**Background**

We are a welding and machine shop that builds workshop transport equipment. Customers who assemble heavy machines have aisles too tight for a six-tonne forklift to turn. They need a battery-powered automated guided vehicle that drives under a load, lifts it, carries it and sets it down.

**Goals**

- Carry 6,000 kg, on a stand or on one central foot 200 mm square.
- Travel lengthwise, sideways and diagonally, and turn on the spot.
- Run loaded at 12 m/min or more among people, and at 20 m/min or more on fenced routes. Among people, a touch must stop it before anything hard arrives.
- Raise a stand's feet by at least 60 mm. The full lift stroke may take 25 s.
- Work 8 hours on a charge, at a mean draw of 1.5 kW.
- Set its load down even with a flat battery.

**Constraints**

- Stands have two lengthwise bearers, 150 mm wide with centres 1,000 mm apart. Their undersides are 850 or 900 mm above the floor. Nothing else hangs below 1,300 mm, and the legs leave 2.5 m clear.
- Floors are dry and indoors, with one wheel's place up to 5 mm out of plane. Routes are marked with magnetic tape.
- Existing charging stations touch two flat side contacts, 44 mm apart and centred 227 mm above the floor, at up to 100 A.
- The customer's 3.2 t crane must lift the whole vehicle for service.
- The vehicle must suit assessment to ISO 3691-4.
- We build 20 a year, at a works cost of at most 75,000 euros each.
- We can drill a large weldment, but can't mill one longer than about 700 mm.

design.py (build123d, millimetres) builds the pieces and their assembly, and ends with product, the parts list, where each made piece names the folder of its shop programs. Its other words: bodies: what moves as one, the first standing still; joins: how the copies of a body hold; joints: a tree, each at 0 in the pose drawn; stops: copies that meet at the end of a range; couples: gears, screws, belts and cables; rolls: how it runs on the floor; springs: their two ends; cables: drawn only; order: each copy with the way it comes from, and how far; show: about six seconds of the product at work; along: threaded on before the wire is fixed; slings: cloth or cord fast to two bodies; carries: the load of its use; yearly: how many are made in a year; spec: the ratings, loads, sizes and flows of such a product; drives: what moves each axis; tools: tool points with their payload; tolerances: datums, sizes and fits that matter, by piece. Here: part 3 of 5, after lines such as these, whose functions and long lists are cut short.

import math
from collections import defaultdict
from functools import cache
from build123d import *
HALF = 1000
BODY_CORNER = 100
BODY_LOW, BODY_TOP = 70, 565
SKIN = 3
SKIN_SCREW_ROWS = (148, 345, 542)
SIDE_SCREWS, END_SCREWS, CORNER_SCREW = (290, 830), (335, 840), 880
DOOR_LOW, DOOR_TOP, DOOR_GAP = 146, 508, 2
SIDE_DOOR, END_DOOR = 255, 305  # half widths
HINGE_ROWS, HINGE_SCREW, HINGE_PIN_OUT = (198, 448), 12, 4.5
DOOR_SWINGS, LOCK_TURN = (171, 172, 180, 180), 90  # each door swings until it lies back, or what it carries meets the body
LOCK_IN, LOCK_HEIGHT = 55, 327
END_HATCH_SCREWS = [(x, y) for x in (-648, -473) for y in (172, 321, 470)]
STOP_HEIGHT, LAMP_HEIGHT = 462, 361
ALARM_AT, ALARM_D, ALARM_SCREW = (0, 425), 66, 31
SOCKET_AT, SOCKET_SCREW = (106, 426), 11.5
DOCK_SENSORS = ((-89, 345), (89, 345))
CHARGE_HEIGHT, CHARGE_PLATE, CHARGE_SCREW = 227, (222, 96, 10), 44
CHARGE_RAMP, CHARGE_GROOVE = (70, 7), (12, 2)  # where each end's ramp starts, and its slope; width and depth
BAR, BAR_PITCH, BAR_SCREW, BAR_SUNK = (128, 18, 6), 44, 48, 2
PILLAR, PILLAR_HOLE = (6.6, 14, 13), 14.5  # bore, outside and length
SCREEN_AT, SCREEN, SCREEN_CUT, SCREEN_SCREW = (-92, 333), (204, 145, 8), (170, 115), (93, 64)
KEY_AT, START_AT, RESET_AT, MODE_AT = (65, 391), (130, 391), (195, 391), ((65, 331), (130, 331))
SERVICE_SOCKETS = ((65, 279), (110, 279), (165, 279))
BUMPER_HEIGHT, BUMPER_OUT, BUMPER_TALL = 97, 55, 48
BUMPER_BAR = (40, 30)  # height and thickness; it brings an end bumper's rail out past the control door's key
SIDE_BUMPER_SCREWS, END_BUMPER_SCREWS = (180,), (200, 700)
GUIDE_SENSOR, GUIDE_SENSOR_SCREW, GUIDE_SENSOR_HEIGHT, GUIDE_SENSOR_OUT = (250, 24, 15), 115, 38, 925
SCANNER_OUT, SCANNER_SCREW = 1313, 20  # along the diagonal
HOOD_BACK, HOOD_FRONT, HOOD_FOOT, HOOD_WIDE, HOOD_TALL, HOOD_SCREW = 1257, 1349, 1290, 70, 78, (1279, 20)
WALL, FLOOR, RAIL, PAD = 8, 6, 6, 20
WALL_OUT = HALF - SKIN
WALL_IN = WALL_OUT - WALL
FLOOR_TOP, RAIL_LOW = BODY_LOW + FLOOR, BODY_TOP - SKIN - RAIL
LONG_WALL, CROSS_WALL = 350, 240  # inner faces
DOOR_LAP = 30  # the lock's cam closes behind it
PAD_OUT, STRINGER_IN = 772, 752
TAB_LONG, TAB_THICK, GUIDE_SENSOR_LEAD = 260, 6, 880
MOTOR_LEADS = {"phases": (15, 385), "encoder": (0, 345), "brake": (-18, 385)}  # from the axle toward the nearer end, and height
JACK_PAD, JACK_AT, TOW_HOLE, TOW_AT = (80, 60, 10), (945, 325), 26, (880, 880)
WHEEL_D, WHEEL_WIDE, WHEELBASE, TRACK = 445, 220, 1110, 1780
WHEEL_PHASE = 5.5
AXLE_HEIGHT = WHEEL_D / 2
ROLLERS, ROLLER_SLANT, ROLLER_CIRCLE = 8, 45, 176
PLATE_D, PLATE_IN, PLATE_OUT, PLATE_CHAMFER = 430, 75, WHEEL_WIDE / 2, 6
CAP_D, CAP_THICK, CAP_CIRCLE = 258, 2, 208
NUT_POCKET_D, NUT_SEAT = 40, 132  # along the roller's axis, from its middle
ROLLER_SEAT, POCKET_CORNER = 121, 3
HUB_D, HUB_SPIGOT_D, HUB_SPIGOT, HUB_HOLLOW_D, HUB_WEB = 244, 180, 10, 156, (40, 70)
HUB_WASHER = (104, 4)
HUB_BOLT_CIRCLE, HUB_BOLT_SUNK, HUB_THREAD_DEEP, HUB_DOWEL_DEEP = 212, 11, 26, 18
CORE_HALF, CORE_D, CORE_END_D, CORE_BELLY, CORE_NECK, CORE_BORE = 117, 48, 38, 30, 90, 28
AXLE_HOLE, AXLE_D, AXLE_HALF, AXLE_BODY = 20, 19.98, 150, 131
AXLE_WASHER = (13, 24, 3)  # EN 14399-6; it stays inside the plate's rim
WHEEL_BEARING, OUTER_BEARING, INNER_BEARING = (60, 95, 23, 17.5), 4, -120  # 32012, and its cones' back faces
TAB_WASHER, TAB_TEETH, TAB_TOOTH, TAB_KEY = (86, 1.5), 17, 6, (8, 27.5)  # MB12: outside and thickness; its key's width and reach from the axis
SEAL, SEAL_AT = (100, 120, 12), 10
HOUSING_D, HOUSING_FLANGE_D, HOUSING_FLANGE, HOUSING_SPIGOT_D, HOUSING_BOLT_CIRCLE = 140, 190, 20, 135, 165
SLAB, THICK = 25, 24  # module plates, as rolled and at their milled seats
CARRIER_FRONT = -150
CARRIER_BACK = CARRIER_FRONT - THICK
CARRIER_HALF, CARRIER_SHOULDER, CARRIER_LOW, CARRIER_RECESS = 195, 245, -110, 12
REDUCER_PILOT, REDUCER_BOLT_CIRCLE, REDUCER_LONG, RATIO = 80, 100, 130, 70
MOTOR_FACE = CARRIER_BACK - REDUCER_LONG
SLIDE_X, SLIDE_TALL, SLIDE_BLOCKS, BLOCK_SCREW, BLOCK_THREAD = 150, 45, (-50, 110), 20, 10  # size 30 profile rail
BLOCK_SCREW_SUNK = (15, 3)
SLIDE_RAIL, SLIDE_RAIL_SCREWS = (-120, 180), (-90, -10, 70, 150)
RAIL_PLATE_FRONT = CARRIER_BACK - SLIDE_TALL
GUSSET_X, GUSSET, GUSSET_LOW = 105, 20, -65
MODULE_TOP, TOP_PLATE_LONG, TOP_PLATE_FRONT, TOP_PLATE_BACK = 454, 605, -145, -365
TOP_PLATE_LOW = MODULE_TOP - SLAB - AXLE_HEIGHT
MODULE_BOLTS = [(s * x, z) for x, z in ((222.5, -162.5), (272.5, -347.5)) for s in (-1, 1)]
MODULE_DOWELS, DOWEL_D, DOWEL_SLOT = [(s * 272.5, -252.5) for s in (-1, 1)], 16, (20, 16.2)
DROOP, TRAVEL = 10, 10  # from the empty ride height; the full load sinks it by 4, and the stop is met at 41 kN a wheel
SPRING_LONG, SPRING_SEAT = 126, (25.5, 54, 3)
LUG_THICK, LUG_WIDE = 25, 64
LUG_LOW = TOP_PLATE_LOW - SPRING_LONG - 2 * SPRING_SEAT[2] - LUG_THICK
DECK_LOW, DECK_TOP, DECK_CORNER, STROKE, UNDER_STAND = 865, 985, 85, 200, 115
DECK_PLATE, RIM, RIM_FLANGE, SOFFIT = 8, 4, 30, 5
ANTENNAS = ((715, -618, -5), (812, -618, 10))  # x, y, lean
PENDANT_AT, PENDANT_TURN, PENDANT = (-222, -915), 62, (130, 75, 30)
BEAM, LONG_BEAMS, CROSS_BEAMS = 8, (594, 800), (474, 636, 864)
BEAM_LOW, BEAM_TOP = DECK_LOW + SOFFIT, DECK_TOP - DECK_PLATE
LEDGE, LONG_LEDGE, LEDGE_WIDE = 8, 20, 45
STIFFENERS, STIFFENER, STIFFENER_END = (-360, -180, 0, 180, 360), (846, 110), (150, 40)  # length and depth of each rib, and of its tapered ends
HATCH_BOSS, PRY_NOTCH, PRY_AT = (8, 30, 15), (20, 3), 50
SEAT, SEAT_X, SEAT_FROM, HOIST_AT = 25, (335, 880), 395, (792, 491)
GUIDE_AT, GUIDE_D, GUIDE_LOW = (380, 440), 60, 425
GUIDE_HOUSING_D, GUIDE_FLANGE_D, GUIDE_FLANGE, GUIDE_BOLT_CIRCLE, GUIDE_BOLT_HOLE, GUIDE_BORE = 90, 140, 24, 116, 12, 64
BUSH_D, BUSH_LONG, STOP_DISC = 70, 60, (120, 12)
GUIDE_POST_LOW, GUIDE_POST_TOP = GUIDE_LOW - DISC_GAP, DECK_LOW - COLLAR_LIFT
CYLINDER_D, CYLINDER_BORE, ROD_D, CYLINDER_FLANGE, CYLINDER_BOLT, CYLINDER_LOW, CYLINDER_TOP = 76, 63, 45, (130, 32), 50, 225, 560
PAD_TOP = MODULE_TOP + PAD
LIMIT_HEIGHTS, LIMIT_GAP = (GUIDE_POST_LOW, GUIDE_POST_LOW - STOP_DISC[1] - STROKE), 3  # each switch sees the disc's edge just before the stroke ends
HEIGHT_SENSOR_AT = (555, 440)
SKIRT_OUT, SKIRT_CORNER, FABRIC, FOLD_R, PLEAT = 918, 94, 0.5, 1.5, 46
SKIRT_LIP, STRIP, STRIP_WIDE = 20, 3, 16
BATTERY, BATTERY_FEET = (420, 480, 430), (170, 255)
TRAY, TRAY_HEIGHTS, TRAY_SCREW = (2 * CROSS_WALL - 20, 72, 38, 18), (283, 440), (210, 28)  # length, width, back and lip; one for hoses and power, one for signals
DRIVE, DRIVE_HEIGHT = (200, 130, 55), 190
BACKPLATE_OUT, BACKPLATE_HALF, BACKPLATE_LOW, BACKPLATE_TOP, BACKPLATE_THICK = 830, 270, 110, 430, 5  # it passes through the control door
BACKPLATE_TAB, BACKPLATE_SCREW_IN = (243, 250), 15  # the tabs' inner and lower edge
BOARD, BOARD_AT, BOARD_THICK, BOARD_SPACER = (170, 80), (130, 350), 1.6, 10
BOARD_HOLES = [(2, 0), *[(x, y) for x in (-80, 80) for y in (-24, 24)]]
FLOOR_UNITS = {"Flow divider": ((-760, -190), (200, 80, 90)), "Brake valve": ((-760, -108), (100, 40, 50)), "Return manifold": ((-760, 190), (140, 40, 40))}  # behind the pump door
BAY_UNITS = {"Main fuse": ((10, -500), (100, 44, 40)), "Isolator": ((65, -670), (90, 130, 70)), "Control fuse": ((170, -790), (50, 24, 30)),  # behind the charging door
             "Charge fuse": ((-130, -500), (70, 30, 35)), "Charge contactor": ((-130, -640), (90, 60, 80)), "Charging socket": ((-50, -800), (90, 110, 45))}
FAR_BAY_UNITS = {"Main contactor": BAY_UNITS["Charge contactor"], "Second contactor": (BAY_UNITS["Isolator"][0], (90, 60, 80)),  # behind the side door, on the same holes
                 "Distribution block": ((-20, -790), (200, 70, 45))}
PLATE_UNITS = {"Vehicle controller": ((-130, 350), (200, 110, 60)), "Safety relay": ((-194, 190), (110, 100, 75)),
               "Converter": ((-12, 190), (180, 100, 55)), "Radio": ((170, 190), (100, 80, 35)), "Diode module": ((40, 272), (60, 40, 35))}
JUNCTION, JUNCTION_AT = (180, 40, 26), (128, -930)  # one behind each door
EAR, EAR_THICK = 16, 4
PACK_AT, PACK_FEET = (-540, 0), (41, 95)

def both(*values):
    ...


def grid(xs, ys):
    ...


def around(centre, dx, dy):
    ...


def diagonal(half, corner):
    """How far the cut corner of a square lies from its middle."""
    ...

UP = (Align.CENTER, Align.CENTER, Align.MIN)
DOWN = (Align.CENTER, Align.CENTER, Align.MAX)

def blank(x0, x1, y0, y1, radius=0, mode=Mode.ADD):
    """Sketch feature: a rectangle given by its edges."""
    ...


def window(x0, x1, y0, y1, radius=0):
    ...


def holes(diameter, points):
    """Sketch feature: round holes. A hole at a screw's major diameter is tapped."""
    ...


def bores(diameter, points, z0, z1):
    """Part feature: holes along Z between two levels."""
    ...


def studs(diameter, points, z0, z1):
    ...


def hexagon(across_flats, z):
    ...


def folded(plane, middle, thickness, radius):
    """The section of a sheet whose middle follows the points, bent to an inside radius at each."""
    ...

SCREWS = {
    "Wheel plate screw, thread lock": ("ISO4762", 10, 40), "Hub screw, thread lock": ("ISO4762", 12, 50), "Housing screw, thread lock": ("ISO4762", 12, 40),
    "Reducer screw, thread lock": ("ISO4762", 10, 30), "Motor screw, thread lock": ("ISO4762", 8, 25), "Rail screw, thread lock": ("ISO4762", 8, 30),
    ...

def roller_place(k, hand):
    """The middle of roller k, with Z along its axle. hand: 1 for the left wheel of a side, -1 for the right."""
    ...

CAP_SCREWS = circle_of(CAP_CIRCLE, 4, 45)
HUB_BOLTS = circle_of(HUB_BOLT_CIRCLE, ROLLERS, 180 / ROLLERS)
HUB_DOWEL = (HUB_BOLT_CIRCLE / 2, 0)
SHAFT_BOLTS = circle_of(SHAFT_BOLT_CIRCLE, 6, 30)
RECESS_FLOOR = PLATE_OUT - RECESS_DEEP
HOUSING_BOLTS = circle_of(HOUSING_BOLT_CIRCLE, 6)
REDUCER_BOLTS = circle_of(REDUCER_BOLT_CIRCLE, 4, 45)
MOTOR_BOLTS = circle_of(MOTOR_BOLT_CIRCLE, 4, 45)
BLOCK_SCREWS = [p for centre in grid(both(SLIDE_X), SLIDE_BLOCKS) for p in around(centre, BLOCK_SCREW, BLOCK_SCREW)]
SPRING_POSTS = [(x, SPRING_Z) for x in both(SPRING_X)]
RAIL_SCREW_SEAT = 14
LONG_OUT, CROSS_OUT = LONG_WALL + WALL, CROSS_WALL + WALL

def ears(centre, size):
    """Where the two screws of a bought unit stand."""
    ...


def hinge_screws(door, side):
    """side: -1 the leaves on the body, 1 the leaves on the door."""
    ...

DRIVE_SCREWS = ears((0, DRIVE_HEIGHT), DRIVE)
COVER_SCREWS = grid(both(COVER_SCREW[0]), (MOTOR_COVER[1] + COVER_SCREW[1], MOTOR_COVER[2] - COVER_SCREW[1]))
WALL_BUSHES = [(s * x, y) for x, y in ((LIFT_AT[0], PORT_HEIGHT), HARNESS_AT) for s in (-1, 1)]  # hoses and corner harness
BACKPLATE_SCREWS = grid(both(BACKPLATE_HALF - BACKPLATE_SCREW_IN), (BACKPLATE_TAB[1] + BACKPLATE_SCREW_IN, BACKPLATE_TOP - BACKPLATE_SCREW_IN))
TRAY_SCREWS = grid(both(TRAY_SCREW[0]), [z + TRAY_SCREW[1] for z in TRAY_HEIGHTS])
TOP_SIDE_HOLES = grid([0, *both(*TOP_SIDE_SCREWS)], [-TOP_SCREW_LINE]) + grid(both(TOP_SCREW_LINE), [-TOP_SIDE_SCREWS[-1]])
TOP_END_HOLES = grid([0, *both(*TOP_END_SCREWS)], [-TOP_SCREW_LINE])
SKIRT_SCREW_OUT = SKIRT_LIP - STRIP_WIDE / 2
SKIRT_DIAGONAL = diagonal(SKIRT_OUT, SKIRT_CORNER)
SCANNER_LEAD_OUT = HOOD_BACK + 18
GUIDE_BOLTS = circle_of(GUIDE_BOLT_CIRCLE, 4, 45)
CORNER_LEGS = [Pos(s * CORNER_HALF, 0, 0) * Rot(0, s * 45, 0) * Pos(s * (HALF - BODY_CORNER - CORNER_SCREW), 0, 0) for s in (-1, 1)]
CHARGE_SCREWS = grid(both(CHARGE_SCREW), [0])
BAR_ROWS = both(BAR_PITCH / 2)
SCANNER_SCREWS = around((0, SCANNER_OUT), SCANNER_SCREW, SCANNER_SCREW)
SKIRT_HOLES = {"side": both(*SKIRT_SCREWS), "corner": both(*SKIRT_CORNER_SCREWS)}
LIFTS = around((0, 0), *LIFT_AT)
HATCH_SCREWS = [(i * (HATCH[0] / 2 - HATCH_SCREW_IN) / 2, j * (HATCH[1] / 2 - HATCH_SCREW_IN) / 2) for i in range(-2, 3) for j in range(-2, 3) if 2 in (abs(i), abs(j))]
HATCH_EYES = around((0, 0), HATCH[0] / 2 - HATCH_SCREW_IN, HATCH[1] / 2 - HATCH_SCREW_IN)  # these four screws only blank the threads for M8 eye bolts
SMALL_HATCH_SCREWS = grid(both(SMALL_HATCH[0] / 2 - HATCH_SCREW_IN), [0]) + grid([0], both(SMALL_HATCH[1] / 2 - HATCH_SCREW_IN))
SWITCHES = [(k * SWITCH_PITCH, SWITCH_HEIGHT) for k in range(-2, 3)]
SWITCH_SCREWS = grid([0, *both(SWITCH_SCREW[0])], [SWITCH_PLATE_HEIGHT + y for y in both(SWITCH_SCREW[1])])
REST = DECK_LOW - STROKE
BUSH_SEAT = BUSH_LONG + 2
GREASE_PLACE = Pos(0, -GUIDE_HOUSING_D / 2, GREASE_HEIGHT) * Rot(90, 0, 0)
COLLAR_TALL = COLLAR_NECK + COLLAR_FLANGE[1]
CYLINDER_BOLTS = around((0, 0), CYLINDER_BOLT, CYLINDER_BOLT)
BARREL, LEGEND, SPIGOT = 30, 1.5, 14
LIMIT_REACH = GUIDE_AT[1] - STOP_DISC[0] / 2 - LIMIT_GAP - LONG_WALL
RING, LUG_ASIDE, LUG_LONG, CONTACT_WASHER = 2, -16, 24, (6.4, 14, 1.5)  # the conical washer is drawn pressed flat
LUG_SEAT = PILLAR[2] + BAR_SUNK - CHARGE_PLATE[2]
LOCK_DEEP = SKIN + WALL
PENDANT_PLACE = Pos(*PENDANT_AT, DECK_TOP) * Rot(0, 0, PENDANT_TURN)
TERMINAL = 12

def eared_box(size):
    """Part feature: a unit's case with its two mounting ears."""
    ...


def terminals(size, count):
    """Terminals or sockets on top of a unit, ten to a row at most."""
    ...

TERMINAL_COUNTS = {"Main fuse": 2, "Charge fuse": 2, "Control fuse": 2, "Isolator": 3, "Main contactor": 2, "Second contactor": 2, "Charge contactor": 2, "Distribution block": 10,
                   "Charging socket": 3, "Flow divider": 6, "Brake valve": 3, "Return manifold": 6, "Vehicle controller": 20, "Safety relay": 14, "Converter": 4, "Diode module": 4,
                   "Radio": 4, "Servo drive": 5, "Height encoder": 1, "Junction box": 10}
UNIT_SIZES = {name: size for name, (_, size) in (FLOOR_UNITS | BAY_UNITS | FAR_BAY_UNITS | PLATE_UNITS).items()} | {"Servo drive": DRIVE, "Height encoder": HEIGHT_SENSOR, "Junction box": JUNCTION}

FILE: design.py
@cache
def make_unit(name):
    size = UNIT_SIZES[name]
    with BuildPart() as unit:
        eared_box(size)
        studs(min(0.8 * size[0] / min(TERMINAL_COUNTS[name], 10), 22), terminals(size, TERMINAL_COUNTS[name]), size[2], size[2] + TERMINAL)
        if name == "Isolator":  # its handle, toward the door
            with Locations((0, 22 - size[1] / 2, size[2])):
                Cylinder(19, 14, align=UP)
                Box(60, 12, 40, align=UP)
        if name == "Charging socket":  # its keyed mouth, toward the door
            front = -size[1] / 2
            with BuildSketch(Plane.XY.offset(size[2])):
                blank(-32, 32, front + 6, front + 32, 4)
                window(24, 32, front + 24, front + 32)
            extrude(amount=-30, mode=Mode.SUBTRACT)
        if name in ("Servo drive", "Converter"):  # cooling fins
            with Locations(*[(x, y, size[2]) for x in range(-size[0] // 2 + 10, size[0] // 2, 10) for y in both(size[1] / 2)]):
                Box(5, size[1] / 2, 20, align=DOWN, mode=Mode.SUBTRACT)
    return unit.part


# Plus and the two charge posts look toward the charging door, minus toward the side door and the management plug toward the controls, so that nothing lies over the battery.
BATTERY_POSTS = {name: Rot(0, 0, turn) * Location(Plane.XZ.offset(BATTERY[1 - turn // 90 % 2] / 2)) * Pos(x, z) for name, turn, x, z in
                 (("plus", 0, -15, 124), ("charge plus", 0, -147.5, 124), ("charge minus", 0, -80, 124), ("minus", 180, -30, 124), ("management", 90, -100, 376))}


@cache
def make_battery():
    with BuildPart() as battery:
        with BuildSketch():
            RectangleRounded(2 * BATTERY_FEET[0] + 40, 2 * BATTERY_FEET[1] + 26, 6)
            holes(6.6, around((0, 0), *BATTERY_FEET))
        extrude(amount=6)
        with BuildSketch():
            RectangleRounded(*BATTERY[:2], 8)
        extrude(amount=BATTERY[2])
        with Locations(*BATTERY_POSTS.values()):
            Cylinder(13, TERMINAL, align=UP)
        with Locations(*[(x, y, BATTERY[2]) for x, y in around((0, 0), 150, 180)]):  # lifting eyes
            Torus(18, 6, rotation=(90, 0, 0))
    return battery.part


PACK_AXIS, PACK_BLOCK, PACK_TOP = 110, 150, 220
LOWERING_VALVE, RAISE_PORT, LOWER_PORT, PUMP_CONTACTOR = 40, -40, 0, 150
HAND_PUMP, PRESSURE_SWITCH, TANK_PORT, TANK_PORT_TOP = 88, -88, (-150, -10), 250


@cache
def make_power_pack():
    """Motor, valve block and tank in a row along X, on a foot."""
    with BuildPart() as pack:
        with BuildSketch():
            RectangleRounded(2 * PACK_FEET[0] + 30, 2 * PACK_FEET[1] + 26, 6)
            holes(6.6, around((0, 0), *PACK_FEET))
        extrude(amount=6)
        Box(56, 100, 50, align=UP)
        with Locations((0, 0, PACK_AXIS)):
            Box(56, PACK_BLOCK, PACK_BLOCK)
        with Locations(Pos(28, 0, PACK_AXIS) * Rot(0, 90, 0)):
            Cylinder(57, 230, align=UP)
        with Locations((-28 - 150, -10, PACK_AXIS + 15)):
            Box(300, 110, 220)
        studs(36, [(-260, -10)], PACK_AXIS + 125, PACK_AXIS + 150)  # filler and breather
        studs(30, grid([0], (HAND_PUMP, LOWERING_VALVE, RAISE_PORT, LOWER_PORT, PRESSURE_SWITCH)), PACK_AXIS, PACK_TOP)
        studs(24, [TANK_PORT], PACK_AXIS, TANK_PORT_TOP)
        studs(50, [(PUMP_CONTACTOR, 0)], PACK_AXIS, PACK_TOP)
    return pack.part


@cache
def make_backplate():
    with BuildPart() as plate:
        with BuildSketch():
            blank(-BACKPLATE_HALF, BACKPLATE_HALF, BACKPLATE_LOW, BACKPLATE_TOP, 6)
            holes(5, [p for unit in PLATE_UNITS.values() for p in ears(*unit)])
            holes(3, [(BOARD_AT[0] + x, BOARD_AT[1] + y) for x, y in BOARD_HOLES])
            holes(6.6, BACKPLATE_SCREWS)
        extrude(amount=BACKPLATE_THICK)
    return plate.part


@cache
def make_backplate_tab():
    with BuildPart() as tab:
        with BuildSketch():
            blank(BACKPLATE_TAB[0], LONG_WALL, BACKPLATE_TAB[1], BACKPLATE_TOP)
            holes(5, [(x, y) for x, y in BACKPLATE_SCREWS if x > 0])
        extrude(amount=WALL)
    return tab.part


@cache
def make_cable_tray():
    """Its back lies on a long wall at z = 0, and the cables lie on y = 0."""
    long, wide, back, lip = TRAY
    with BuildPart() as tray:
        extrude(folded(Plane.YZ, [(back, -SKIN / 2), (-SKIN / 2, -SKIN / 2), (-SKIN / 2, SKIN / 2 - wide), (lip, SKIN / 2 - wide)], SKIN, SKIN), long / 2, both=True)
        bores(5.5, grid(both(TRAY_SCREW[0]), [TRAY_SCREW[1]]), -SKIN, 0)
    return tray.part


@cache
def make_output_board():
    """Switches the four brakes, the lowering valve and the pump's contactor. The pump alone lifts; with the valve, it lowers."""
    with BuildPart() as board:
        with BuildSketch():
            Rectangle(*BOARD)
            holes(3.2, BOARD_HOLES)
        extrude(amount=BOARD_THICK)
    return board.part


@cache
def make_board_spacer():
    with BuildPart() as spacer:
        extrude(hexagon(5.5, 0), BOARD_SPACER)
        studs(3, [(0, 0)], -6, 0)
        bores(3, [(0, 0)], BOARD_SPACER - 7, BOARD_SPACER)
    return spacer.part


# ---------------------------------------------------------------- Where each copy stands, what carries it, and the order of assembly
places, bodies = defaultdict(list), defaultdict(list, chassis=[])
order, joins, joints, stops, couples, springs, drives, slings, rolling = ([] for _ in range(9))
HERE, FLIP = Location(), Rot(180, 0, 0)


def face(side, out):
    """An upright plane so far from the middle. side: 0 is -Y, 1 is +X, 2 is +Y, 3 is -X; halves are the corners."""
    return Rot(0, 0, 90 * side) * Location(Plane.XZ.offset(out))


def level(side, z):
    return Rot(0, 0, 90 * side) * Pos(0, 0, z)


def at(frame, points, z=0, turn=HERE):
    return [frame * Pos(x, y, z) * turn for x, y in points]


def inward(side, distance):
    return point(face(side, -distance))


def corners(low, thick):
    """The four places of a flat piece that is drawn where x and y are positive; two are turned over."""
    return [Rot(0, 0, turn) * spot for turn in (0, 180) for spot in (Pos(0, 0, low), Pos(0, 0, low + thick) * FLIP)]


def point(frame, x=0, y=0, z=0):
    return [round(v, 3) for v in (frame * Pos(x, y, z)).position]


def heading(frame, x=0, y=0, z=1):
    return [round(v, 6) + 0 for v in ((frame * Pos(x, y, z)).position - frame.position).normalized()]


def stand(piece, spots, body="chassis"):
    """Records copies of a piece, and gives their names."""
    first = len(places[piece]) + 1
    places[piece] += spots
    names = [f"{piece}-{first + k}" for k in range(len(spots))]
    bodies[body] += names
    return names


def put(steps, names, way, travel):
    steps.append({"put": names, "from": list(way), "travel": travel})


def fit(steps, piece, spots, body="chassis", way=(0, 0, 1), travel=80, world=False, singly=False):
    """Records copies and the steps that bring them in; way is in each copy's own axes, or the product's."""
    names, batches = stand(piece, spots, body), defaultdict(list)
    for k, (name, spot) in enumerate(zip(names, spots)):
        batches[(tuple(way if world else heading(spot, *way)), k * singly)].append(name)
    for (direction, _), batch in batches.items():
        put(steps, batch, direction, travel)
    return names


def lower_in(steps, piece, spots, *moves, body="chassis"):
    """For what sits under the top rail: down through the open top, then outward to its place."""
    steps.append({"put": stand(piece, spots, body), "path": [*moves, [0, 0, 600]]})
    return steps[-1]["put"]


def screw(steps, piece, spots, body="chassis"):
    return fit(steps, piece, spots, body, travel=SCREWS[piece][2] + 15)

def put_group(steps, name, group, way, travel):
    steps.append({"group": name, "steps": group})
    put(steps, [f"@{name}"], way, travel)


def join(kind, these, those):
    joins.extend([a, b, kind] for a in these for b in those)


def pair(kind, these, those):
    joins.extend([a, b, kind] for a, b in zip(these, those))


def hinge(name, on, moves, frame, **more):
    joints.append({"name": name, "type": "hinge", "on": on, "moves": moves, "at": point(frame), "axis": heading(frame), **more})


ABOVE, BELOW = dict(way=(0, 0, 1), world=True, travel=600), dict(way=(0, 0, -1), world=True, travel=300)


def weld_frame():
    """MIG fillets throughout; threads and dowel holes are made afterwards, and the frame is painted last."""
    floor = fit(order, "Floor plate", [Pos(0, 0, BODY_LOW)])
    long_walls = fit(order, "Long wall", [face(k, LONG_WALL) for k in (2, 0)], **ABOVE)
    side_floors = fit(order, "Side floor", [level(k, BODY_LOW) for k in (2, 0)], **ABOVE)
    cross_walls = fit(order, "Cross wall", [face(k, CROSS_WALL) for k in (1, 3)], **ABOVE)
    end_walls = fit(order, "End wall", [face(k, WALL_IN) for k in (1, 3)])
    side_frames = fit(order, "Side frame", [face(k, WALL_IN) for k in (2, 0)])
    join("weld", floor, long_walls + end_walls)
    join("weld", cross_walls, long_walls + side_floors + side_frames)
    join("weld", end_walls, long_walls)
    pair("weld", side_floors, side_frames)
    pads = fit(order, "Drive pad", corners(MODULE_TOP, PAD), **ABOVE)
    mirrored = lambda out: [face(k, out) * spot for k in (2, 0) for spot in (HERE, Pos(0, 0, WALL) * Rot(0, 180, 0))]
    in_corners = lambda spots: [spots[k] for k in (1, 2, 3, 0)]
    stringers = fit(order, "Stringer", in_corners(mirrored(STRINGER_IN)), **ABOVE)
    gussets = fit(order, "Corner gusset", corners(BODY_LOW, FLOOR), **BELOW)
    posts = fit(order, "Corner post", in_corners(mirrored(WALL_IN)), **ABOVE)
    side_rails = fit(order, "Side rail", [level(k, RAIL_LOW) for k in (2, 0)], **ABOVE)
    end_rails = fit(order, "End rail", [level(k, RAIL_LOW) for k in (1, 3)], **ABOVE)
    guards = fit(order, "Wheel guard", corners(RAIL_LOW, SKIN), **ABOVE)
    for k, (end, side) in enumerate(((0, 0), (0, 1), (1, 1), (1, 0))):
        join("weld", [guards[k]], [stringers[k], side_rails[side]])
        join("weld", [pads[k], stringers[k]], [cross_walls[end], end_walls[end]])
        join("weld", [pads[k]], [long_walls[side], stringers[k]])
        join("weld", [gussets[k]], [end_walls[end], posts[k]])
        join("weld", [side_rails[side]], [posts[k], end_walls[end]])
    pair("weld", side_rails, side_frames)
    pair("weld", end_rails, end_walls)
    tabs = fit(order, "Sensor tab", [face(k, GUIDE_SENSOR_OUT - TAB_THICK) for k in (2, 0, 1, 3)], **BELOW)
    pair("weld", tabs, side_floors + floor * 2)
    join("weld", floor, fit(order, "Jack pad", at(HERE, around((0, 0), *JACK_AT), BODY_LOW - JACK_PAD[2]), **BELOW))
    behind = BACKPLATE_OUT - BACKPLATE_THICK
    pair("weld", fit(order, "Backplate tab", [face(1, behind - WALL), face(1, behind) * Rot(0, 180, 0)], **ABOVE), long_walls)


def build_roller(steps, frame, name, wheel):
    group = []
    core, tyre = fit(group, "Roller core", [frame], name), fit(group, "Tyre", [frame], name, travel=2 * CORE_HALF + 10)
    join("overmould", tyre, core)
    for end in (frame, frame * FLIP):
        if end is not frame:
            fit(group, "Roller spacer", [end], wheel, travel=2 * CORE_HALF + 10)
        cup, ring = stand("Roller bearing cup", [end * Pos(0, 0, CORE_HALF)], name), stand("Roller bearing ring", [end * Pos(0, 0, ROLLER_SEAT)], wheel)
        put(group, cup + ring, heading(end), 40)
        join("press", cup, core)
    put_group(steps, name, group, heading(frame, 1, 0, 0), 150)
    fit(steps, "Roller axle", [frame], wheel, travel=2 * AXLE_HALF + 30)
    for piece, seat in (("Axle washer", NUT_SEAT), ("Axle nut", NUT_SEAT + AXLE_WASHER[2])):
        fit(steps, piece, [end * Pos(0, 0, seat) for end in (frame, frame * FLIP)], wheel)
    hinge(name, wheel, name, frame)
    return tyre


def build_wheel(steps, frame, n, hand):
    wheel, group, tyres = f"wheel {n}", [], []
    hub = fit(group, "Hub", [frame], wheel)
    for side in (frame, frame * FLIP):
        # m6 in H7 with retaining compound, as are the module's dowels
        join("press", hub, fit(group, "Hub dowel", at(side, [HUB_DOWEL], PLATE_IN - HUB_DOWEL_DEEP), wheel))
        fit(group, "Left wheel plate" if hand > 0 else "Right wheel plate", [side], wheel)
        screw(group, "Wheel plate screw, thread lock", at(side, HUB_BOLTS, RECESS_FLOOR - HUB_BOLT_SUNK), wheel)
    for k in range(ROLLERS):
        tyres += build_roller(group, frame * roller_place(k, hand), f"roller {n}.{k + 1}", wheel)
    put_group(steps, wheel, group, heading(frame), 250)
    fit(steps, "Hub washer", [frame * Pos(0, 0, HUB_WEB[1])], wheel)
    screw(steps, "Hub screw, thread lock", at(frame, SHAFT_BOLTS, HUB_WEB[1] + HUB_WASHER[1]), wheel)
    fit(steps, "Hub cap", [frame * Pos(0, 0, RECESS_FLOOR)], wheel)
    screw(steps, "Skin screw, thread lock", at(frame, CAP_SCREWS, RECESS_FLOOR + CAP_THICK), wheel)
    rolling.append([wheel, *tyres])


def build_spindle(steps, frame, turned, n):
    """The wheel shaft in its two tapered roller bearings, set back to back by the locknut, which its tab washer then locks."""
    carrier, wheel, group = f"carrier {n}", f"wheel {n}", []
    housing = fit(group, "Bearing housing", [frame], carrier)
    for seat in (Pos(0, 0, OUTER_BEARING) * FLIP, Pos(0, 0, INNER_BEARING)):
        cup, cone = stand("Wheel bearing cup", [frame * seat], carrier), stand("Wheel bearing cone", [turned * seat], wheel)
        put(group, cup + cone, heading(frame * seat, 0, 0, -1), 100)
        join("press", cup, housing)
    # The seal and, at the other end, the reducer keep the grease in.
    join("press", housing, fit(group, "Shaft seal", [frame * Pos(0, 0, SEAL_AT)], carrier))
    fit(group, "Wheel shaft", [turned], wheel, travel=220)
    fit(group, "Tab washer", [turned * Pos(0, 0, INNER_BEARING) * FLIP], wheel)
    fit(group, "Locknut", [turned * Pos(0, 0, INNER_BEARING - TAB_WASHER[1]) * FLIP], wheel)
    put_group(steps, f"spindle {n}", group, heading(frame), 120)
    screw(steps, "Housing screw, thread lock", at(frame, HOUSING_BOLTS, CARRIER_FRONT + HOUSING_FLANGE), carrier)


def build_drive(steps, frame, turned, n):
    carrier, wheel, rotor = f"carrier {n}", f"wheel {n}", f"rotor {n}"
    on_carrier, on_reducer, back = Pos(0, 0, CARRIER_BACK), Pos(0, 0, MOTOR_FACE), heading(frame, 0, 0, -1)
    output, sun = stand("Reducer output", [turned * on_carrier], wheel), stand("Reducer input", [frame * on_carrier], rotor)
    put(steps, stand("Reducer case", [frame * on_carrier], carrier) + output + sun, back, 200)
    screw(steps, "Reducer screw, thread lock", at(frame, REDUCER_BOLTS, CARRIER_FRONT - CARRIER_RECESS), carrier)
    build_spindle(steps, frame, turned, n)
    stator, runner = stand("Motor stator", [frame * on_reducer], carrier), stand("Motor rotor", [frame * on_reducer], rotor)
    put(steps, stator + runner + stand("Motor brake", [frame * on_reducer], carrier) + stand("Motor encoder", [frame * on_reducer], carrier), back, 100)
    screw(steps, "Motor screw, thread lock", at(frame, MOTOR_BOLTS, MOTOR_FACE - 12, FLIP), carrier)
    forward = {"axis": [0, 1, 0]}
    hinge(wheel, carrier, wheel, frame, **forward)
    hinge(rotor, carrier, rotor, frame * on_reducer, **forward)
    couples.append({"follows": rotor, "drive": wheel, "ratio": RATIO, "between": sun + output, "unit": True})
    # The servo drive holds its motor to 4.0 N m steady and 8.6 N m peak, which keeps the reducer within its ratings.
    drives.append({"joint": wheel, "by": stator + runner, "rated": 250, "peak": 540, "speed": 257, "brake": True})


MODULES = [(side, hand, face(side, TRACK / 2) * Pos(-hand * WHEELBASE / 2, AXLE_HEIGHT)) for side in (0, 2) for hand in (1, -1)]
UPRIGHT = Rot(-90, 0, 0)  # turns a piece's Z to a module's up


def build_module(n, hand, frame):
    carrier, steps, sled = f"carrier {n}", [], []
    turned, under = frame * Rot(0, 0, WHEEL_PHASE), frame * Pos(0, TOP_PLATE_LOW, 0) * UPRIGHT
    on_top = lambda points, z: at(under, [(x, -u) for x, u in points], z)
    top = fit(steps, "Module top plate", [under])
    plate = fit(steps, "Rail plate", [frame * Pos(0, 0, RAIL_PLATE_FRONT - THICK)], **BELOW)
    gussets = fit(steps, "Module gusset", [frame * Pos(x - GUSSET / 2, 0, RAIL_PLATE_FRONT - THICK) * Rot(0, 90, 0) for x in both(GUSSET_X)], **BELOW)
    join("weld", top, plate + gussets)
    join("weld", plate, gussets)
    for x in both(SLIDE_X):
        rail = stand("Slide rail", [frame * Pos(x, 0, RAIL_PLATE_FRONT)])
        blocks = stand("Slide block", at(frame, grid([x], SLIDE_BLOCKS), RAIL_PLATE_FRONT), carrier)
        put(steps, rail + blocks, heading(frame), 100)
        for heights, shifts in ((SLIDE_RAIL_SCREWS[:2], (98, 38)), (SLIDE_RAIL_SCREWS[2:], (-38, -98))):  # the blocks are pushed clear
            screw(steps, "Rail screw, thread lock", at(frame, grid([x], heights), RAIL_PLATE_FRONT + RAIL_SCREW_SEAT))
            steps[-1]["aside"] = {block: [0, 0, shift] for block, shift in zip(blocks, shifts)}
    fit(steps, "Spring post", on_top(SPRING_POSTS, 0), **BELOW)  # the module lies on its top plate, and the discs drop over the posts
    seat = SPRING_SEAT[2]
    fit(steps, "Spring seat", on_top(SPRING_POSTS, -seat), **BELOW)
    stacks = fit(steps, "Spring stack", on_top(SPRING_POSTS, -seat - SPRING_LONG), **BELOW)
    fit(steps, "Spring seat", on_top(SPRING_POSTS, -2 * seat - SPRING_LONG), carrier, **BELOW)
    slab = fit(sled, "Carrier", [frame * Pos(0, 0, CARRIER_BACK)], carrier)
    lugs = fit(sled, "Spring lug", [frame * Pos(x, LUG_LOW, z) * UPRIGHT * Rot(0, 0, 180 * (x < 0)) for x, z in SPRING_POSTS], carrier, travel=200)
    join("weld", slab, lugs)
    put_group(steps, carrier, sled, (0, 0, -1), 350)
    screw(steps, "Rail screw, thread lock", at(frame, BLOCK_SCREWS, CARRIER_FRONT - BLOCK_SCREW_SUNK[1]), carrier)
    nut_top = LUG_LOW - DROOP - TOP_PLATE_LOW
    nuts = fit(steps, "Droop nut", on_top(SPRING_POSTS, nut_top - 21.5), **BELOW)
    fit(steps, "Jam nut", on_top(SPRING_POSTS, nut_top - 21.5 - 12), **BELOW)
    build_drive(steps, frame, turned, n)
    build_wheel(steps, turned, n, hand)
    join("press", top, fit(steps, "Module dowel", on_top(MODULE_DOWELS, SLAB + PAD - 40)))
    put_group(order, f"module {n}", steps, (0, 0, -1), 500)
    screw(order, "Module bolt, thread lock", on_top(MODULE_BOLTS, SLAB + PAD))
    # A wheel drops below its ride height where the floor has a hollow.
    joints.append({"name": f"suspension {n}", "type": "slide", "on": "chassis", "moves": carrier, "at": point(frame, SLIDE_X, 0, RAIL_PLATE_FRONT), "axis": [0, 0, 1], "range": [-DROOP, TRAVEL]})
    stops.append({"joint": f"suspension {n}", "at": TRAVEL, "between": slab + top})
    stops.append({"joint": f"suspension {n}", "at": -DROOP, "between": [lugs[0], nuts[0]]})
    for stack, (x, z) in zip(stacks, SPRING_POSTS):
        springs.append({"copy": stack, "from": ["chassis", point(frame, x, TOP_PLATE_LOW - seat, z)], "to": [carrier, point(frame, x, LUG_LOW + LUG_THICK + seat, z)]})


GUIDES = around((0, 0), *GUIDE_AT)
LIMIT_SWITCHES = at(face(0, LONG_WALL), grid([GUIDE_AT[0]], LIMIT_HEIGHTS), 0, Rot(0, 180, 0))


def cylinder_place(x, y):
    """Each port, or a guide's nipple, looks toward the nearer long wall."""
    return Pos(x, y) * Rot(0, 0, 180 * (y < 0))


def build_lift():
    fit(order, "Limit switch", LIMIT_SWITCHES)
    fit(order, "Sensor nut", [spot * Pos(0, 0, -WALL) * FLIP for spot in LIMIT_SWITCHES], travel=LIMIT_REACH)
    for n, spot in enumerate([cylinder_place(x, y) for x, y in GUIDES], 1):
        group = []
        housing = fit(group, "Guide housing", [spot])
        join("press", housing, fit(group, "Guide bush", [spot * Pos(0, 0, REST - BUSH_SEAT), spot * Pos(0, 0, GUIDE_LOW + BUSH_SEAT) * FLIP]))
        fit(group, "Guide post", [spot], "deck", travel=500)
        fit(group, "Grease nipple", [spot * GREASE_PLACE], travel=20)
        put_group(order, f"guide {n}", group, (0, 0, 1), 250)
        screw(order, "Guide screw, thread lock", at(spot, GUIDE_BOLTS, PAD_TOP + GUIDE_FLANGE))
        fit(order, "Stop disc", [spot * Pos(0, 0, GUIDE_POST_LOW) * FLIP], "deck", travel=400)
        screw(order, "Stop disc screw, thread lock", [spot * Pos(0, 0, GUIDE_POST_LOW - STOP_DISC[1]) * FLIP], "deck")
    for x, y in LIFTS:
        spot = cylinder_place(x, y)
        cylinder, rod = stand("Lift cylinder", [spot]), stand("Lift rod", [spot], "deck")
        put(order, cylinder + stand("Cylinder flange", [spot]) + rod + stand("Rod head", [spot], "deck"), (0, 0, 1), 400)
        screw(order, "Cylinder screw, thread lock", at(spot, CYLINDER_BOLTS, PAD_TOP + CYLINDER_FLANGE[1]))
    joints.append({"name": "lift", "type": "slide", "on": "chassis", "moves": "deck", "at": [*GUIDES[0], REST], "axis": [0, 0, 1], "range": [-STROKE, 0]})
    stops.append({"joint": "lift", "at": 0, "between": rod + cylinder})
    stops.append({"joint": "lift", "at": -STROKE, "between": ["Lift seat-1", *housing]})
    # The rated load needs 52 bar at the pistons, 74 at the pump. The pressure switch stops an overload at 90 bar, which leaves the pistons 70 bar: 87 kN.
    # Once a corner is within 3 of the top the switch is muted, and the pump runs on until all four encoders are home: the divider levels the deck over its 120 bar reliefs,
    # which takes 133 bar at the pump at most, of the 150 that its relief valve gives. A difference of 8 between two corners stops the lift.
    # To lower, 3.7 L/min go to the rods' sides. The four holding valves are fully open at 23 bar, whatever their loads, and the brake valve under the divider only opens at 30,
    # so the divider bears each corner's pressure and meters all four: 10 mm/s.
    drives.append({"joint": "lift", "by": ["Lift cylinder-1", "Lift rod-1"], "rated": 87000, "peak": 149000, "speed": 10, "brake": True})


ON_FLOOR, BACKPLATE = Pos(0, 0, FLOOR_TOP), face(1, BACKPLATE_OUT)
BOARD_PLACE = BACKPLATE * Pos(*BOARD_AT, BOARD_SPACER)
COVER_FACES = [face(side, LONG_WALL - SKIN) * Pos(-hand * WHEELBASE / 2, 0) * Rot(0, 180, 0) for side, hand, _ in MODULES]
DRIVE_PLACES = [cover * Pos(0, DRIVE_HEIGHT) for cover in COVER_FACES]
UNIT_PLACES = ({name: [ON_FLOOR * Pos(*spot)] for name, (spot, _) in (FLOOR_UNITS | BAY_UNITS).items()} | {name: [BACKPLATE * Pos(*spot)] for name, (spot, _) in PLATE_UNITS.items()}
               | {name: [level(2, FLOOR_TOP) * Pos(*spot)] for name, (spot, _) in FAR_BAY_UNITS.items()}
               | {"Servo drive": DRIVE_PLACES, "Junction box": [level(side, FLOOR_TOP) * Pos(*JUNCTION_AT) for side in range(4)],
                  "Height encoder": [cylinder_place(x, y) * Pos(0, 0, PAD_TOP) for x, y in around((0, 0), *HEIGHT_SENSOR_AT)]})


def fit_unit(steps, name, **how):
    fit(steps, name, UNIT_PLACES[name], **how)
    screw(steps, "Unit screw, thread lock", [spot for frame in UNIT_PLACES[name] for spot in at(frame, ears((0, 0), UNIT_SIZES[name]), EAR_THICK)])


def build_electrics():
    for side, spot in enumerate(UNIT_PLACES["Junction box"]):
        lower_in(order, "Junction box", [spot], inward(side, 120))
        lower_in(order, "Unit screw, thread lock", at(spot, ears((0, 0), JUNCTION), EAR_THICK), [0, 0, 60], inward(side, 90))
    for n, ((side, hand, _), cover) in enumerate(zip(MODULES, COVER_FACES)):
        sheet = fit(order, "Motor cover", [cover * (Pos(0, 0, -SKIN) if hand > 0 else Rot(0, 180, 0))], **ABOVE)
        screw(order, "Unit screw, thread lock", at(cover, COVER_SCREWS))
        join("press", sheet, fit(order, "Wall grommet", at(cover, [(hand * x, y) for x, y in MOTOR_LEADS.values()]), travel=20))
        lower_in(order, "Servo drive", [DRIVE_PLACES[n]], inward(side, 40))
        screw(order, "Drive screw, thread lock", at(cover, DRIVE_SCREWS, EAR_THICK))
    for wall, side in enumerate((2, 0), 1):
        for spot in at(face(side, LONG_WALL), WALL_BUSHES, 0, FLIP):
            join("press", [f"Long wall-{wall}"], lower_in(order, "Wall grommet", [spot], inward(side, 150), inward(1 if spot.position.X > 0 else 3, 100)))
    for name in ("Height encoder", *FLOOR_UNITS, *BAY_UNITS, *FAR_BAY_UNITS):
        fit_unit(order, name, **ABOVE)
    fit(order, "Power pack", [ON_FLOOR * Pos(*PACK_AT)], **ABOVE)
    screw(order, "Foot screw, thread lock", at(ON_FLOOR, around(PACK_AT, *PACK_FEET), 6))
    group = []
    fit(group, "Backplate", [BACKPLATE * Pos(0, 0, -BACKPLATE_THICK)])
    for name in PLATE_UNITS:
        fit_unit(group, name)
    fit(group, "Board spacer", at(BOARD_PLACE, BOARD_HOLES, -BOARD_SPACER))
    fit(group, "Output board", [BOARD_PLACE])
    screw(group, "Small screw", at(BOARD_PLACE, BOARD_HOLES, BOARD_THICK))
    order.append({"group": "controls", "steps": group})
    order.append({"put": ["@controls"], "path": [[10, 0, 0], [0, 0, 57], [300, 0, 0]]})  # over the sill of the control door
    screw(order, "Unit screw, thread lock", at(BACKPLATE, BACKPLATE_SCREWS))
    for side in (0, 2):
        wall = face(side, LONG_WALL)
        fit(order, "Cable tray", at(wall, grid([0], TRAY_HEIGHTS)), way=(0, 0, -1), travel=150)
        lower_in(order, "Unit screw, thread lock", at(wall, TRAY_SCREWS, -SKIN, FLIP), inward(side, 120))
    fit(order, "Battery", [ON_FLOOR], **ABOVE)
    screw(order, "Foot screw, thread lock", at(ON_FLOOR, around((0, 0), *BATTERY_FEET), 6))


def fit_operator(steps, spot, body, head, top=None, legend="Legend holder"):
    """A 22 mm operator through a 3 mm panel, held by its contact block."""
    raised = spot * Pos(0, 0, LEGEND)
    put(steps, stand(legend, [spot], body) + (stand("Legend card", [spot], body) if legend == "Legend holder" else []), heading(spot), 40)
    operator, actuator = stand(head, [raised], body), stand(top, [raised], body) if top else []
    put(steps, operator + actuator, heading(spot), 60)
    join("press", operator, actuator)  # knob, key or button turns or moves inside the bought operator
    fit(steps, "Contact block", [spot * Pos(0, 0, -SKIN) * FLIP], body, travel=40)


def fit_through(steps, piece, spots, body, nut="Panel nut"):
    fit(steps, piece, spots, body)
    fit(steps, nut, [spot * Pos(0, 0, -SKIN) * FLIP for spot in spots], body, travel=60)


def equip_charging_door(steps, front, door):
    alarm = front * Pos(*ALARM_AT, -SKIN)
    fit(steps, "Voice alarm", [alarm], door, way=(0, 0, -1))
    screw(steps, "Small screw", at(front, around(ALARM_AT, ALARM_SCREW, ALARM_SCREW)), door)
    fit(steps, "Pendant socket", at(front, [SOCKET_AT]), door)
    screw(steps, "Small screw", at(front, around(SOCKET_AT, SOCKET_SCREW, SOCKET_SCREW), 2.5), door)
    fit_through(steps, "Dock sensor", at(front, DOCK_SENSORS), door, "Sensor nut")
    plate = front * Pos(0, CHARGE_HEIGHT)
    fit(steps, "Charging plate", [plate], door)
    screw(steps, "Charging screw, thread lock", at(plate, CHARGE_SCREWS, CHARGE_PLATE[2] - CHARGE_GROOVE[1]), door)
    for bar in at(plate, grid([0], BAR_ROWS), CHARGE_PLATE[2] - BAR_SUNK):
        fit(steps, "Contact bar", [bar], door)
        screw(steps, "Charging screw, thread lock", at(bar, grid(both(BAR_SCREW), [0]), BAR[2]), door)
        screw(steps, "Contact stud", [bar * Pos(0, 0, BAR[2])], door)
    fit(steps, "Charging nut", at(plate, CHARGE_SCREWS, -SKIN, FLIP) + at(plate, grid(both(BAR_SCREW), BAR_ROWS), 0, FLIP), door)
    for piece, behind in (("Contact pillar", LUG_SEAT - PILLAR[2]), ("Charging lug", LUG_SEAT), ("Contact washer", LUG_SEAT + RING), ("Contact nut", LUG_SEAT + RING + CONTACT_WASHER[2])):
        fit(steps, piece, at(plate, grid([0], BAR_ROWS), -behind, FLIP), door)


def equip_control_door(steps, front, door):
    screen = front * Pos(*SCREEN_AT)
    case, glass = stand("Touchscreen", [screen], door), stand("Screen glass", [screen], door)
    put(steps, case + glass, heading(front), 80)
    join("glue", case, glass)
    screw(steps, "Small screw", at(screen, around((0, 0), *SCREEN_SCREW), -SKIN, FLIP), door)
    for spot, top in ((KEY_AT, "Switch key"), (START_AT, "Start button"), (RESET_AT, "Reset button"), *[(spot, "Selector knob") for spot in MODE_AT]):
        fit_operator(steps, front * Pos(*spot), door, "Operator body", top)
    fit_through(steps, "Service socket", at(front, SERVICE_SOCKETS), door)


DOORS = [("charging door", "Charging door", SIDE_DOOR, equip_charging_door), ("control door", "Control door", END_DOOR, equip_control_door),
         ("side door", "Side door", SIDE_DOOR, None), ("pump door", "Pump door", END_DOOR, None)]


def hang_door(side):
    door, piece, half, equip = DOORS[side]
    front, lock, steps = face(side, HALF), f"{door} lock", []
    fit(steps, piece, [face(side, WALL_OUT)], door)
    if equip:
        equip(steps, front, door)
    barrel_at = front * Pos(half - LOCK_IN, LOCK_HEIGHT)
    put(steps, stand("Lock body", [barrel_at], door) + stand("Lock core", [barrel_at], lock), heading(front), 60)
    fit(steps, "Panel nut", [barrel_at * Pos(0, 0, -SKIN) * FLIP], door)
    pins = at(front, grid([-half - DOOR_GAP / 2], HINGE_ROWS))
    for pin in pins:
        put(steps, stand("Hinge body leaf", [pin]) + stand("Hinge door leaf", [pin], door), heading(front), 40)
    screw(steps, "Hinge screw, thread lock", at(front, hinge_screws(half, 1), 3), door)
    fit(steps, "Hinge nut", at(front, hinge_screws(half, 1), -SKIN, FLIP), door)
    put_group(order, door, steps, heading(front), 150)
    screw(order, "Hinge screw, thread lock", at(front, hinge_screws(half, -1), 3))
    cam = lower_in(order, "Lock cam", [barrel_at], inward(side, 120), body=lock)
    lower_in(order, "Skin screw, thread lock", [barrel_at * Pos(0, 0, -LOCK_DEEP - 3) * FLIP], inward(side, 120), body=lock)
    wall = f"{'End wall' if side % 2 else 'Side frame'}-{(2, 1, 1, 2)[side]}"
    hinge(lock, door, lock, barrel_at, range=[0, LOCK_TURN], holds_by=[*cam, wall])
    hinge(door, "chassis", door, pins[0] * Pos(0, 0, HINGE_PIN_OUT), axis=[0, 0, -1], range=[0, DOOR_SWINGS[side]], after={lock: LOCK_TURN}, holds_by="hand")


SCANNER_PLACES = [Rot(0, 0, turn) * Pos(0, 0, BODY_TOP) for turn in (135, -45)]
CORNER_PLACES = [face(side + 0.5, diagonal(HALF, BODY_CORNER)) for side in range(4)]


def build_skins():
    for side in range(4):
        end = side % 2
        fit(order, "End top cover" if end else "Side top cover", [level(side, BODY_TOP - SKIN)])
        screw(order, "Skin screw, thread lock", at(level(side, BODY_TOP), TOP_END_HOLES if end else TOP_SIDE_HOLES))
    for side in range(4):
        end, front, inside = side % 2, face(side, HALF), face(side, WALL_OUT)
        if end:
            fit(order, "End skin", [inside])
            fit(order, "End hatch", [inside])
        else:
            group = []
            join("weld", fit(group, "Side skin", [inside]), fit(group, "Arch lip", at(inside, grid(both(WHEELBASE / 2), [AXLE_HEIGHT])), way=(0, 0, -1)))
            put_group(order, f"side skin {side}", group, heading(front), 100)
        screw(order, "Skin screw, thread lock", at(front, grid(both(*(END_SCREWS if end else SIDE_SCREWS)), SKIN_SCREW_ROWS) + (END_HATCH_SCREWS if end else [])))
        if end:
            fit(order, "Bumper bar", [front * Pos(0, BUMPER_HEIGHT)])
        fit(order, "End bumper" if end else "Side bumper", [front * Pos(0, BUMPER_HEIGHT, end * BUMPER_BAR[1])])
        behind = lambda screws: at(face(side, WALL_IN), grid(both(*screws), [BUMPER_HEIGHT]), 0, FLIP)
        lower_in(order, "End bumper screw, thread lock" if end else "Bumper screw, thread lock", behind(END_BUMPER_SCREWS[:1] if end else SIDE_BUMPER_SCREWS), inward(side, 165 if end else 130))
        if end:
            screw(order, "End bumper screw, thread lock", behind(END_BUMPER_SCREWS[1:]))
        # The bushes snap in behind ribs that aren't drawn
        floor = "Floor plate-1" if end else f"Side floor-{1 if side else 2}"
        join("press", [floor], fit(order, "Floor grommet", [level(side, BODY_LOW) * Pos(0, -GUIDE_SENSOR_LEAD) * FLIP]))
        sensor = face(side, GUIDE_SENSOR_OUT) * Pos(0, GUIDE_SENSOR_HEIGHT)
        fit(order, "Guide sensor", [sensor])
        screw(order, "Sensor screw, thread lock", at(sensor, grid(both(GUIDE_SENSOR_SCREW), [0]), GUIDE_SENSOR[2]))
    for n, front in enumerate(CORNER_PLACES, 1):
        group = []
        fit(group, "Corner cover", [front])
        fit_operator(group, front * Pos(0, STOP_HEIGHT), "chassis", "Stop button", legend="Stop legend")
        fit_through(group, "Corner lamp", [front * Pos(0, LAMP_HEIGHT)], "chassis")
        put_group(order, f"corner {n}", group, heading(front), 120)
        screw(order, "Skin screw, thread lock", [front * leg * Pos(0, row) for leg in CORNER_LEGS for row in SKIN_SCREW_ROWS])
    for n, spot in enumerate(SCANNER_PLACES, 1):
        group = []
        hood = fit(group, "Scanner hood", [spot])
        cheeks = [spot * Pos(x - SKIN / 2, HOOD_BACK + SKIN, SKIN) * Location(Plane.YZ) for x in both((HOOD_WIDE - SKIN) / 2)]
        join("weld", hood, fit(group, "Hood cheek", cheeks, way=(1, 0, 0), travel=120))
        put_group(order, f"hood {n}", group, (0, 0, 1), 100)
        screw(order, "Hood screw, thread lock", at(spot, grid(both(HOOD_SCREW[1]), [HOOD_SCREW[0]]), SKIN))
        bush = stand("Hood grommet", [spot * Pos(0, SCANNER_LEAD_OUT, SKIN)])
        order.append({"put": bush, "path": [[0, 0, 20], point(Rot(*spot.orientation), 0, 120)]})
        join("press", hood, bush)
        under = spot * Pos(0, SCANNER_OUT, HOOD_TALL - SKIN)
        put(order, stand("Scanner body", [under]) + stand("Scanner window", [under]), heading(spot, 0, 1, 0), 100)
        screw(order, "Small screw", at(spot, SCANNER_SCREWS, HOOD_TALL))


SKIRT_WALLS = [("side", face(k / 2, SKIRT_OUT)) if k % 2 == 0 else ("corner", face(k / 2, SKIRT_DIAGONAL)) for k in range(8)]


def clamp_skirt(height, way, body):
    """Strips and screws round the skirt's lower (way 1) or upper (-1) lip."""
    for kind, frame in SKIRT_WALLS:
        lip = frame * Pos(0, height + way * FABRIC, SKIRT_SCREW_OUT) * UPRIGHT * Rot(0, 90 - 90 * way, 0)
        fit(order, f"Skirt {kind} strip", [lip], body, way=(0, 0, 1) if way > 0 else (0, -1, 0), travel=350)
        screw(order, "Skirt screw, thread lock", at(lip, grid(SKIRT_HOLES[kind], [0]), STRIP), body)


def build_skirt():
    group = []
    walls = [name for kind, frame in SKIRT_WALLS for name in fit(group, f"Skirt {kind} wall", [frame], travel=200)]
    pair("sew", walls, walls[1:] + walls[:1])  # each seam is butted and double-stitched through a 30 mm tape behind it; the tape is left out
    put_group(order, "skirt", group, (0, 0, 1), 400)
    clamp_skirt(BODY_TOP, 1, "chassis")
    slings.extend([wall, "chassis", "deck"] for wall in walls)

def build_deck():
    """Welded face down on its top plate, the beams' half slots too; the seams of the rim are ground flush."""
    steps, how = [], dict(body="deck", **BELOW)
    top = fit(steps, "Deck top", [Pos(0, 0, BEAM_TOP)], "deck")
    cross = fit(steps, "Cross beam", [face(1, x - BEAM / 2) for x in both(*CROSS_BEAMS)], **how)
    long = fit(steps, "Long beam", [face(2, y - BEAM / 2) for y in both(*LONG_BEAMS)], **how)
    join("weld", top, cross + long)
    join("weld", cross, long)
    ledges = fit(steps, "Long ledge", [level(k, BEAM_TOP - LONG_LEDGE) for k in (2, 0)], **how) + fit(steps, "Short ledge", [level(k, BEAM_TOP - LEDGE) for k in (2, 0)], **how)
    pair("weld", ledges, cross[:2] + long[:2])
    join("weld", top, fit(steps, "Hatch ring", at(HERE, LIFTS, BEAM_TOP - LEDGE), **how))
    seats = fit(steps, "Lift seat", corners(DECK_LOW, SEAT), **how)
    for seat, (end, side) in zip(seats, ((1, 1), (1, 0), (0, 0), (0, 1))):
        join("weld", [seat], [*cross[end::2], long[side]])
    soffits = [name for k in range(4) for name in fit(steps, "End soffit" if k % 2 else "Side soffit", [level(k, DECK_LOW)], **how)]
    join("weld", soffits[::2], cross[:2])
    join("weld", soffits[1::2], long[:2])
    rims = [name for k in range(4) for name in fit(steps, "Switch rim" if k == 1 else "Deck rim", [face(k, HALF)], "deck")]
    for k in range(4):
        join("weld", [rims[k]], top + [soffits[k]])
        corner = fit(steps, "Deck corner", [face(k + 0.5, diagonal(HALF, DECK_CORNER))], "deck")
        join("weld", corner, [*top, soffits[2 * (k in (1, 2))], rims[k], rims[k - 3]])
    for x, y, lean in ANTENNAS:
        spot = Pos(x, y, DECK_TOP)
        put(steps, stand("Antenna base", [spot], "deck") + stand("Left antenna" if lean < 0 else "Right antenna", [spot], "deck"), (0, 0, 1), 50)
        fit(steps, "Antenna nut", [Pos(x, y, BEAM_TOP) * FLIP], "deck", travel=150)
    group, front = [], face(1, HALF + SKIN)  # over the control door
    fit(group, "Switch plate", [face(1, HALF)], "deck")
    for spot in at(front, SWITCHES):
        fit_operator(group, spot, "deck", "Operator body", "Selector knob")
    put_group(steps, "switch plate", group, (1, 0, 0), 100)
    screw(steps, "Switch plate screw, thread lock", at(front, SWITCH_SCREWS), "deck")
    put_group(order, "deck", steps, (0, 0, 1), 300)
    screw(order, "Deck bolt, thread lock", at(HERE, LIFTS, DECK_LOW + SEAT), "deck")
    fit(order, "Guide collar", at(HERE, GUIDES, GUIDE_POST_TOP), "deck", travel=150)
    screw(order, "Collar screw, thread lock", at(HERE, GUIDES, GUIDE_POST_TOP + COLLAR_TALL), "deck")
    clamp_skirt(DECK_LOW, -1, "deck")
    group = []
    lid = fit(group, "Large hatch", [Pos(0, 0, BEAM_TOP)], "deck")
    join("weld", lid, fit(group, "Hatch stiffener", [face(2, y - DECK_PLATE / 2) * Pos(0, BEAM_TOP) for y in STIFFENERS], **how))
    join("weld", lid, fit(group, "Hatch boss", at(HERE, HATCH_EYES, BEAM_TOP - HATCH_BOSS[2]), **how))
    put_group(order, "large hatch", group, (0, 0, 1), 150)
    fit(order, "Small hatch", at(HERE, LIFTS, BEAM_TOP), "deck")
    screw(order, "Hatch screw, thread lock", at(HERE, HATCH_SCREWS + [(x + dx, y + dy) for x, y in LIFTS for dx, dy in SMALL_HATCH_SCREWS], DECK_TOP), "deck")


def lay_pendant():
    box = stand("Pendant", [PENDANT_PLACE], "deck")
    controls = stand("Pendant toggle", at(PENDANT_PLACE, grid((-42, -12), both(17)), PENDANT[2]), "deck") + stand("Pendant stop", at(PENDANT_PLACE, [(35, 0)], PENDANT[2]), "deck")
    put(order, box + controls, (0, 0, 1), 100)
    join("rests", box, ["Deck top-1"])  # it is picked up for use
    fit(order, "Pendant plug", at(face(0, HALF), [SOCKET_AT]), "charging door")


weld_frame()
for number, (_, wheel_hand, module_frame) in enumerate(MODULES, 1):
    build_module(number, wheel_hand, module_frame)
build_lift()
build_skins()
build_electrics()
for number in range(4):
    hang_door(number)
build_skirt()
build_deck()
lay_pendant()


# 51.2 V, 250 A: battery, main fuse, isolator, two contactors in series, distribution block; from its fuses 10 mm2 to each servo drive (120 A peak) and 16 mm2 to the pump (60 A).
# 51.2 V, 100 A: charging bars, charge contactor, charge fuse, the battery's two charge posts. The management system reports on CANopen.
# The charging socket behind the charging door lies on the battery's side of that contactor, so it charges a flat battery with nothing switched on; its pilot contact bars driving.
# 24 V, 20 A: the converter, fed from the isolator through the control fuse, supplies the radio and, through the diode module, controller and safety controller.
# Each motor and its encoder: own servo drive, one lead each. Its control lead carries CANopen; its safety lead, from the safety controller, safe torque off, the encoder's pulses and 24 V for its logic.
# Each brake, the lowering valve and the pump's contactor: a channel of the output board, whose 24 V, 4.2 A come through the safety controller's contacts.
# Stop buttons, bumpers, scanners, pendant and pressure switch: junction box behind the nearest door, then its safety trunk to the safety controller, which also reads key and reset.
# A stop is of category 1: the drives brake into the battery at once, and at rest or after 0.5 s the safety controller drops their torque, both contactors and the output board; the brakes close in 40 ms.
# The safety controller holds the vehicle to 12 m/min: laden, at 1.15 m/s2 and 50 ms of delay, it then stops in 27 mm, of the 43 mm that a bumper gives.
# The key opens 25 m/min for fenced routes that nobody walks in. Vehicle and deck stop while anything is in a scanner's field, and the holding valves keep the deck.
# On a dead vehicle the hand pump lowers the deck, and 24 V on the last service socket feed the diode module's second input, ahead of the safety controller.
# With the key at "tow" that keeps torque and contactors off, and passes the brakes' current only while a toggle of the pendant is held and the whole stop chain is closed.
# Guide and docking sensors, lamps and alarm: the same boxes, then their signal trunk to the controller. Limit switches, screen and switches go to it directly, and the four height encoders on one bus.
# Lugs, plugs and hose fittings are part of their leads, and ties and clips are left out
cables = []
RED, DARK, ORANGE, GREY, YELLOW, GREEN = (f"{colour} rubber" for colour in ("red", "black", "orange", "grey", "yellow", "green"))
RUN, UPPER_RUN, LANE = BACKPLATE_TOP + 22, BACKPLATE_TOP + 48, 305  # over the backplate, and beside the battery
MOUTH = CROSS_OUT + 60  # where leads turn in toward the trays
UNDER, LOOP_TOP, FEEDERS = (FLOOR_TOP + BACKPLATE_LOW) / 2, 500, 255  # under the backplate; the ties of the doors' loops; under the lower tray


def record(d, finish, marks):
    cables.append({"d": d, "finish": finish, "through": [[on, [round(v, 1) for v in spot], [round(v, 3) + 0 for v in way.normalized()]] for on, spot, way in marks]})


def cable(d, finish, *route):
    """Straight runs between corners, each rounded to four diameters where there is room. A body's name holds for the corners after it."""
    body, corners_, carriers = "chassis", [], []
    for item in route:
        if isinstance(item, str):
            body = item
        elif not corners_ or (Vector(item) - corners_[-1]).length > 1:
            corners_.append(Vector(item))
            carriers.append(body)
    legs = [b - a for a, b in zip(corners_, corners_[1:])]
    slant = [0, *[math.tan(math.radians(a.get_angle(b) / 2)) for a, b in zip(legs, legs[1:])], 0]
    room = [leg.length / max(a + b, 1e-6) for leg, a, b in zip(legs, slant, slant[1:])]
    marks = [(carriers[0], corners_[0], legs[0])]
    for k in range(1, len(legs)):
        back = min(4 * d, room[k - 1], room[k]) * slant[k]
        marks += [(carriers[k], corners_[k] - legs[k - 1].normalized() * back, legs[k - 1]), (carriers[k], corners_[k] + legs[k].normalized() * back, legs[k])]
    marks.append((carriers[-1], corners_[-1], legs[-1]))
    record(d, finish, [mark for mark, after in zip(marks, marks[1:]) if (mark[1] - after[1]).length > 1] + marks[-1:])


def lead(frame, z, out, x=0, y=0):
    """The end of a lead, and its first corner so far out along the frame's Z."""
    return [Vector(point(frame, x, y, z)), Vector(point(frame, x, y, z + out))]


def port(name, k, out, copy=0):
    size = UNIT_SIZES[name]
    return lead(UNIT_PLACES[name][copy], size[2] + TERMINAL, out, *terminals(size, TERMINAL_COUNTS[name])[k])


def rise(name, k, height, copy=0):
    """From a terminal of a unit on the floor straight up to a height."""
    return port(name, k, height - FLOOR_TOP - UNIT_SIZES[name][2] - TERMINAL, copy)


def moved(spot, x=None, y=None, z=None):
    return Vector(*[old if new is None else new for old, new in zip(spot, (x, y, z))])


def climb(ends, height):
    """Out of a socket on the backplate, then up or down to a height."""
    return [*ends, moved(ends[-1], z=height)]


def span(d, finish, start, end, *via):
    cable(d, finish, *start, *via, *reversed(end))


def in_tray(sy, tray, y, lift=7.5):
    """Past the battery, from the controls' bay to the pump's."""
    return [(x, sy * y, TRAY_HEIGHTS[tray] + lift) for x in (MOUTH, -MOUTH)]


def in_upper_tray(sy, slot):
    return in_tray(sy, 1, 286 + 8 * slot, 4)


def into_bay(sy, x, z):
    """Beside the battery, and out through the long wall to a side door's bay."""
    return [(MOUTH, sy * LANE, z), (x, sy * LANE, z), (x, sy * (LONG_OUT + 60), z)]


def controller(k):
    """The lower row's leads climb in front of the upper row's."""
    return climb(port("Vehicle controller", k, 44 if k < 10 else 24), UPPER_RUN if k < 10 else RUN)


def safety(k):
    """The lower row's leads pass under the backplate."""
    return climb(port("Safety relay", k, 28), UNDER)


def on_floor(start, k, y, *onward):
    """From under the backplate across to a lane on the floor, along it, and up beside the battery."""
    across = 800 - 9 * k
    return [moved(start[2], x=across), (across, y, UNDER), (MOUTH + 110, y, UNDER), *onward] if abs(start[2].Y - y) > 50 else [(MOUTH + 110, y, UNDER), *onward]


def door_loop(side, x, inner, outer, height):
    """From a tie on the frame a lead hangs in a free loop, long enough for the door's whole swing, and rises to a tie on the door beside the hinges."""
    low, tie = FLOOR_TOP + 30, -DOORS[side][2] + DOOR_LAP + 12
    spot = lambda along, out, z: point(face(side, out), along, z)
    return [spot(x, inner, LOOP_TOP), spot(x, inner, low), spot(x, outer, low), DOORS[side][0], spot(max(x, tie), outer, height)]
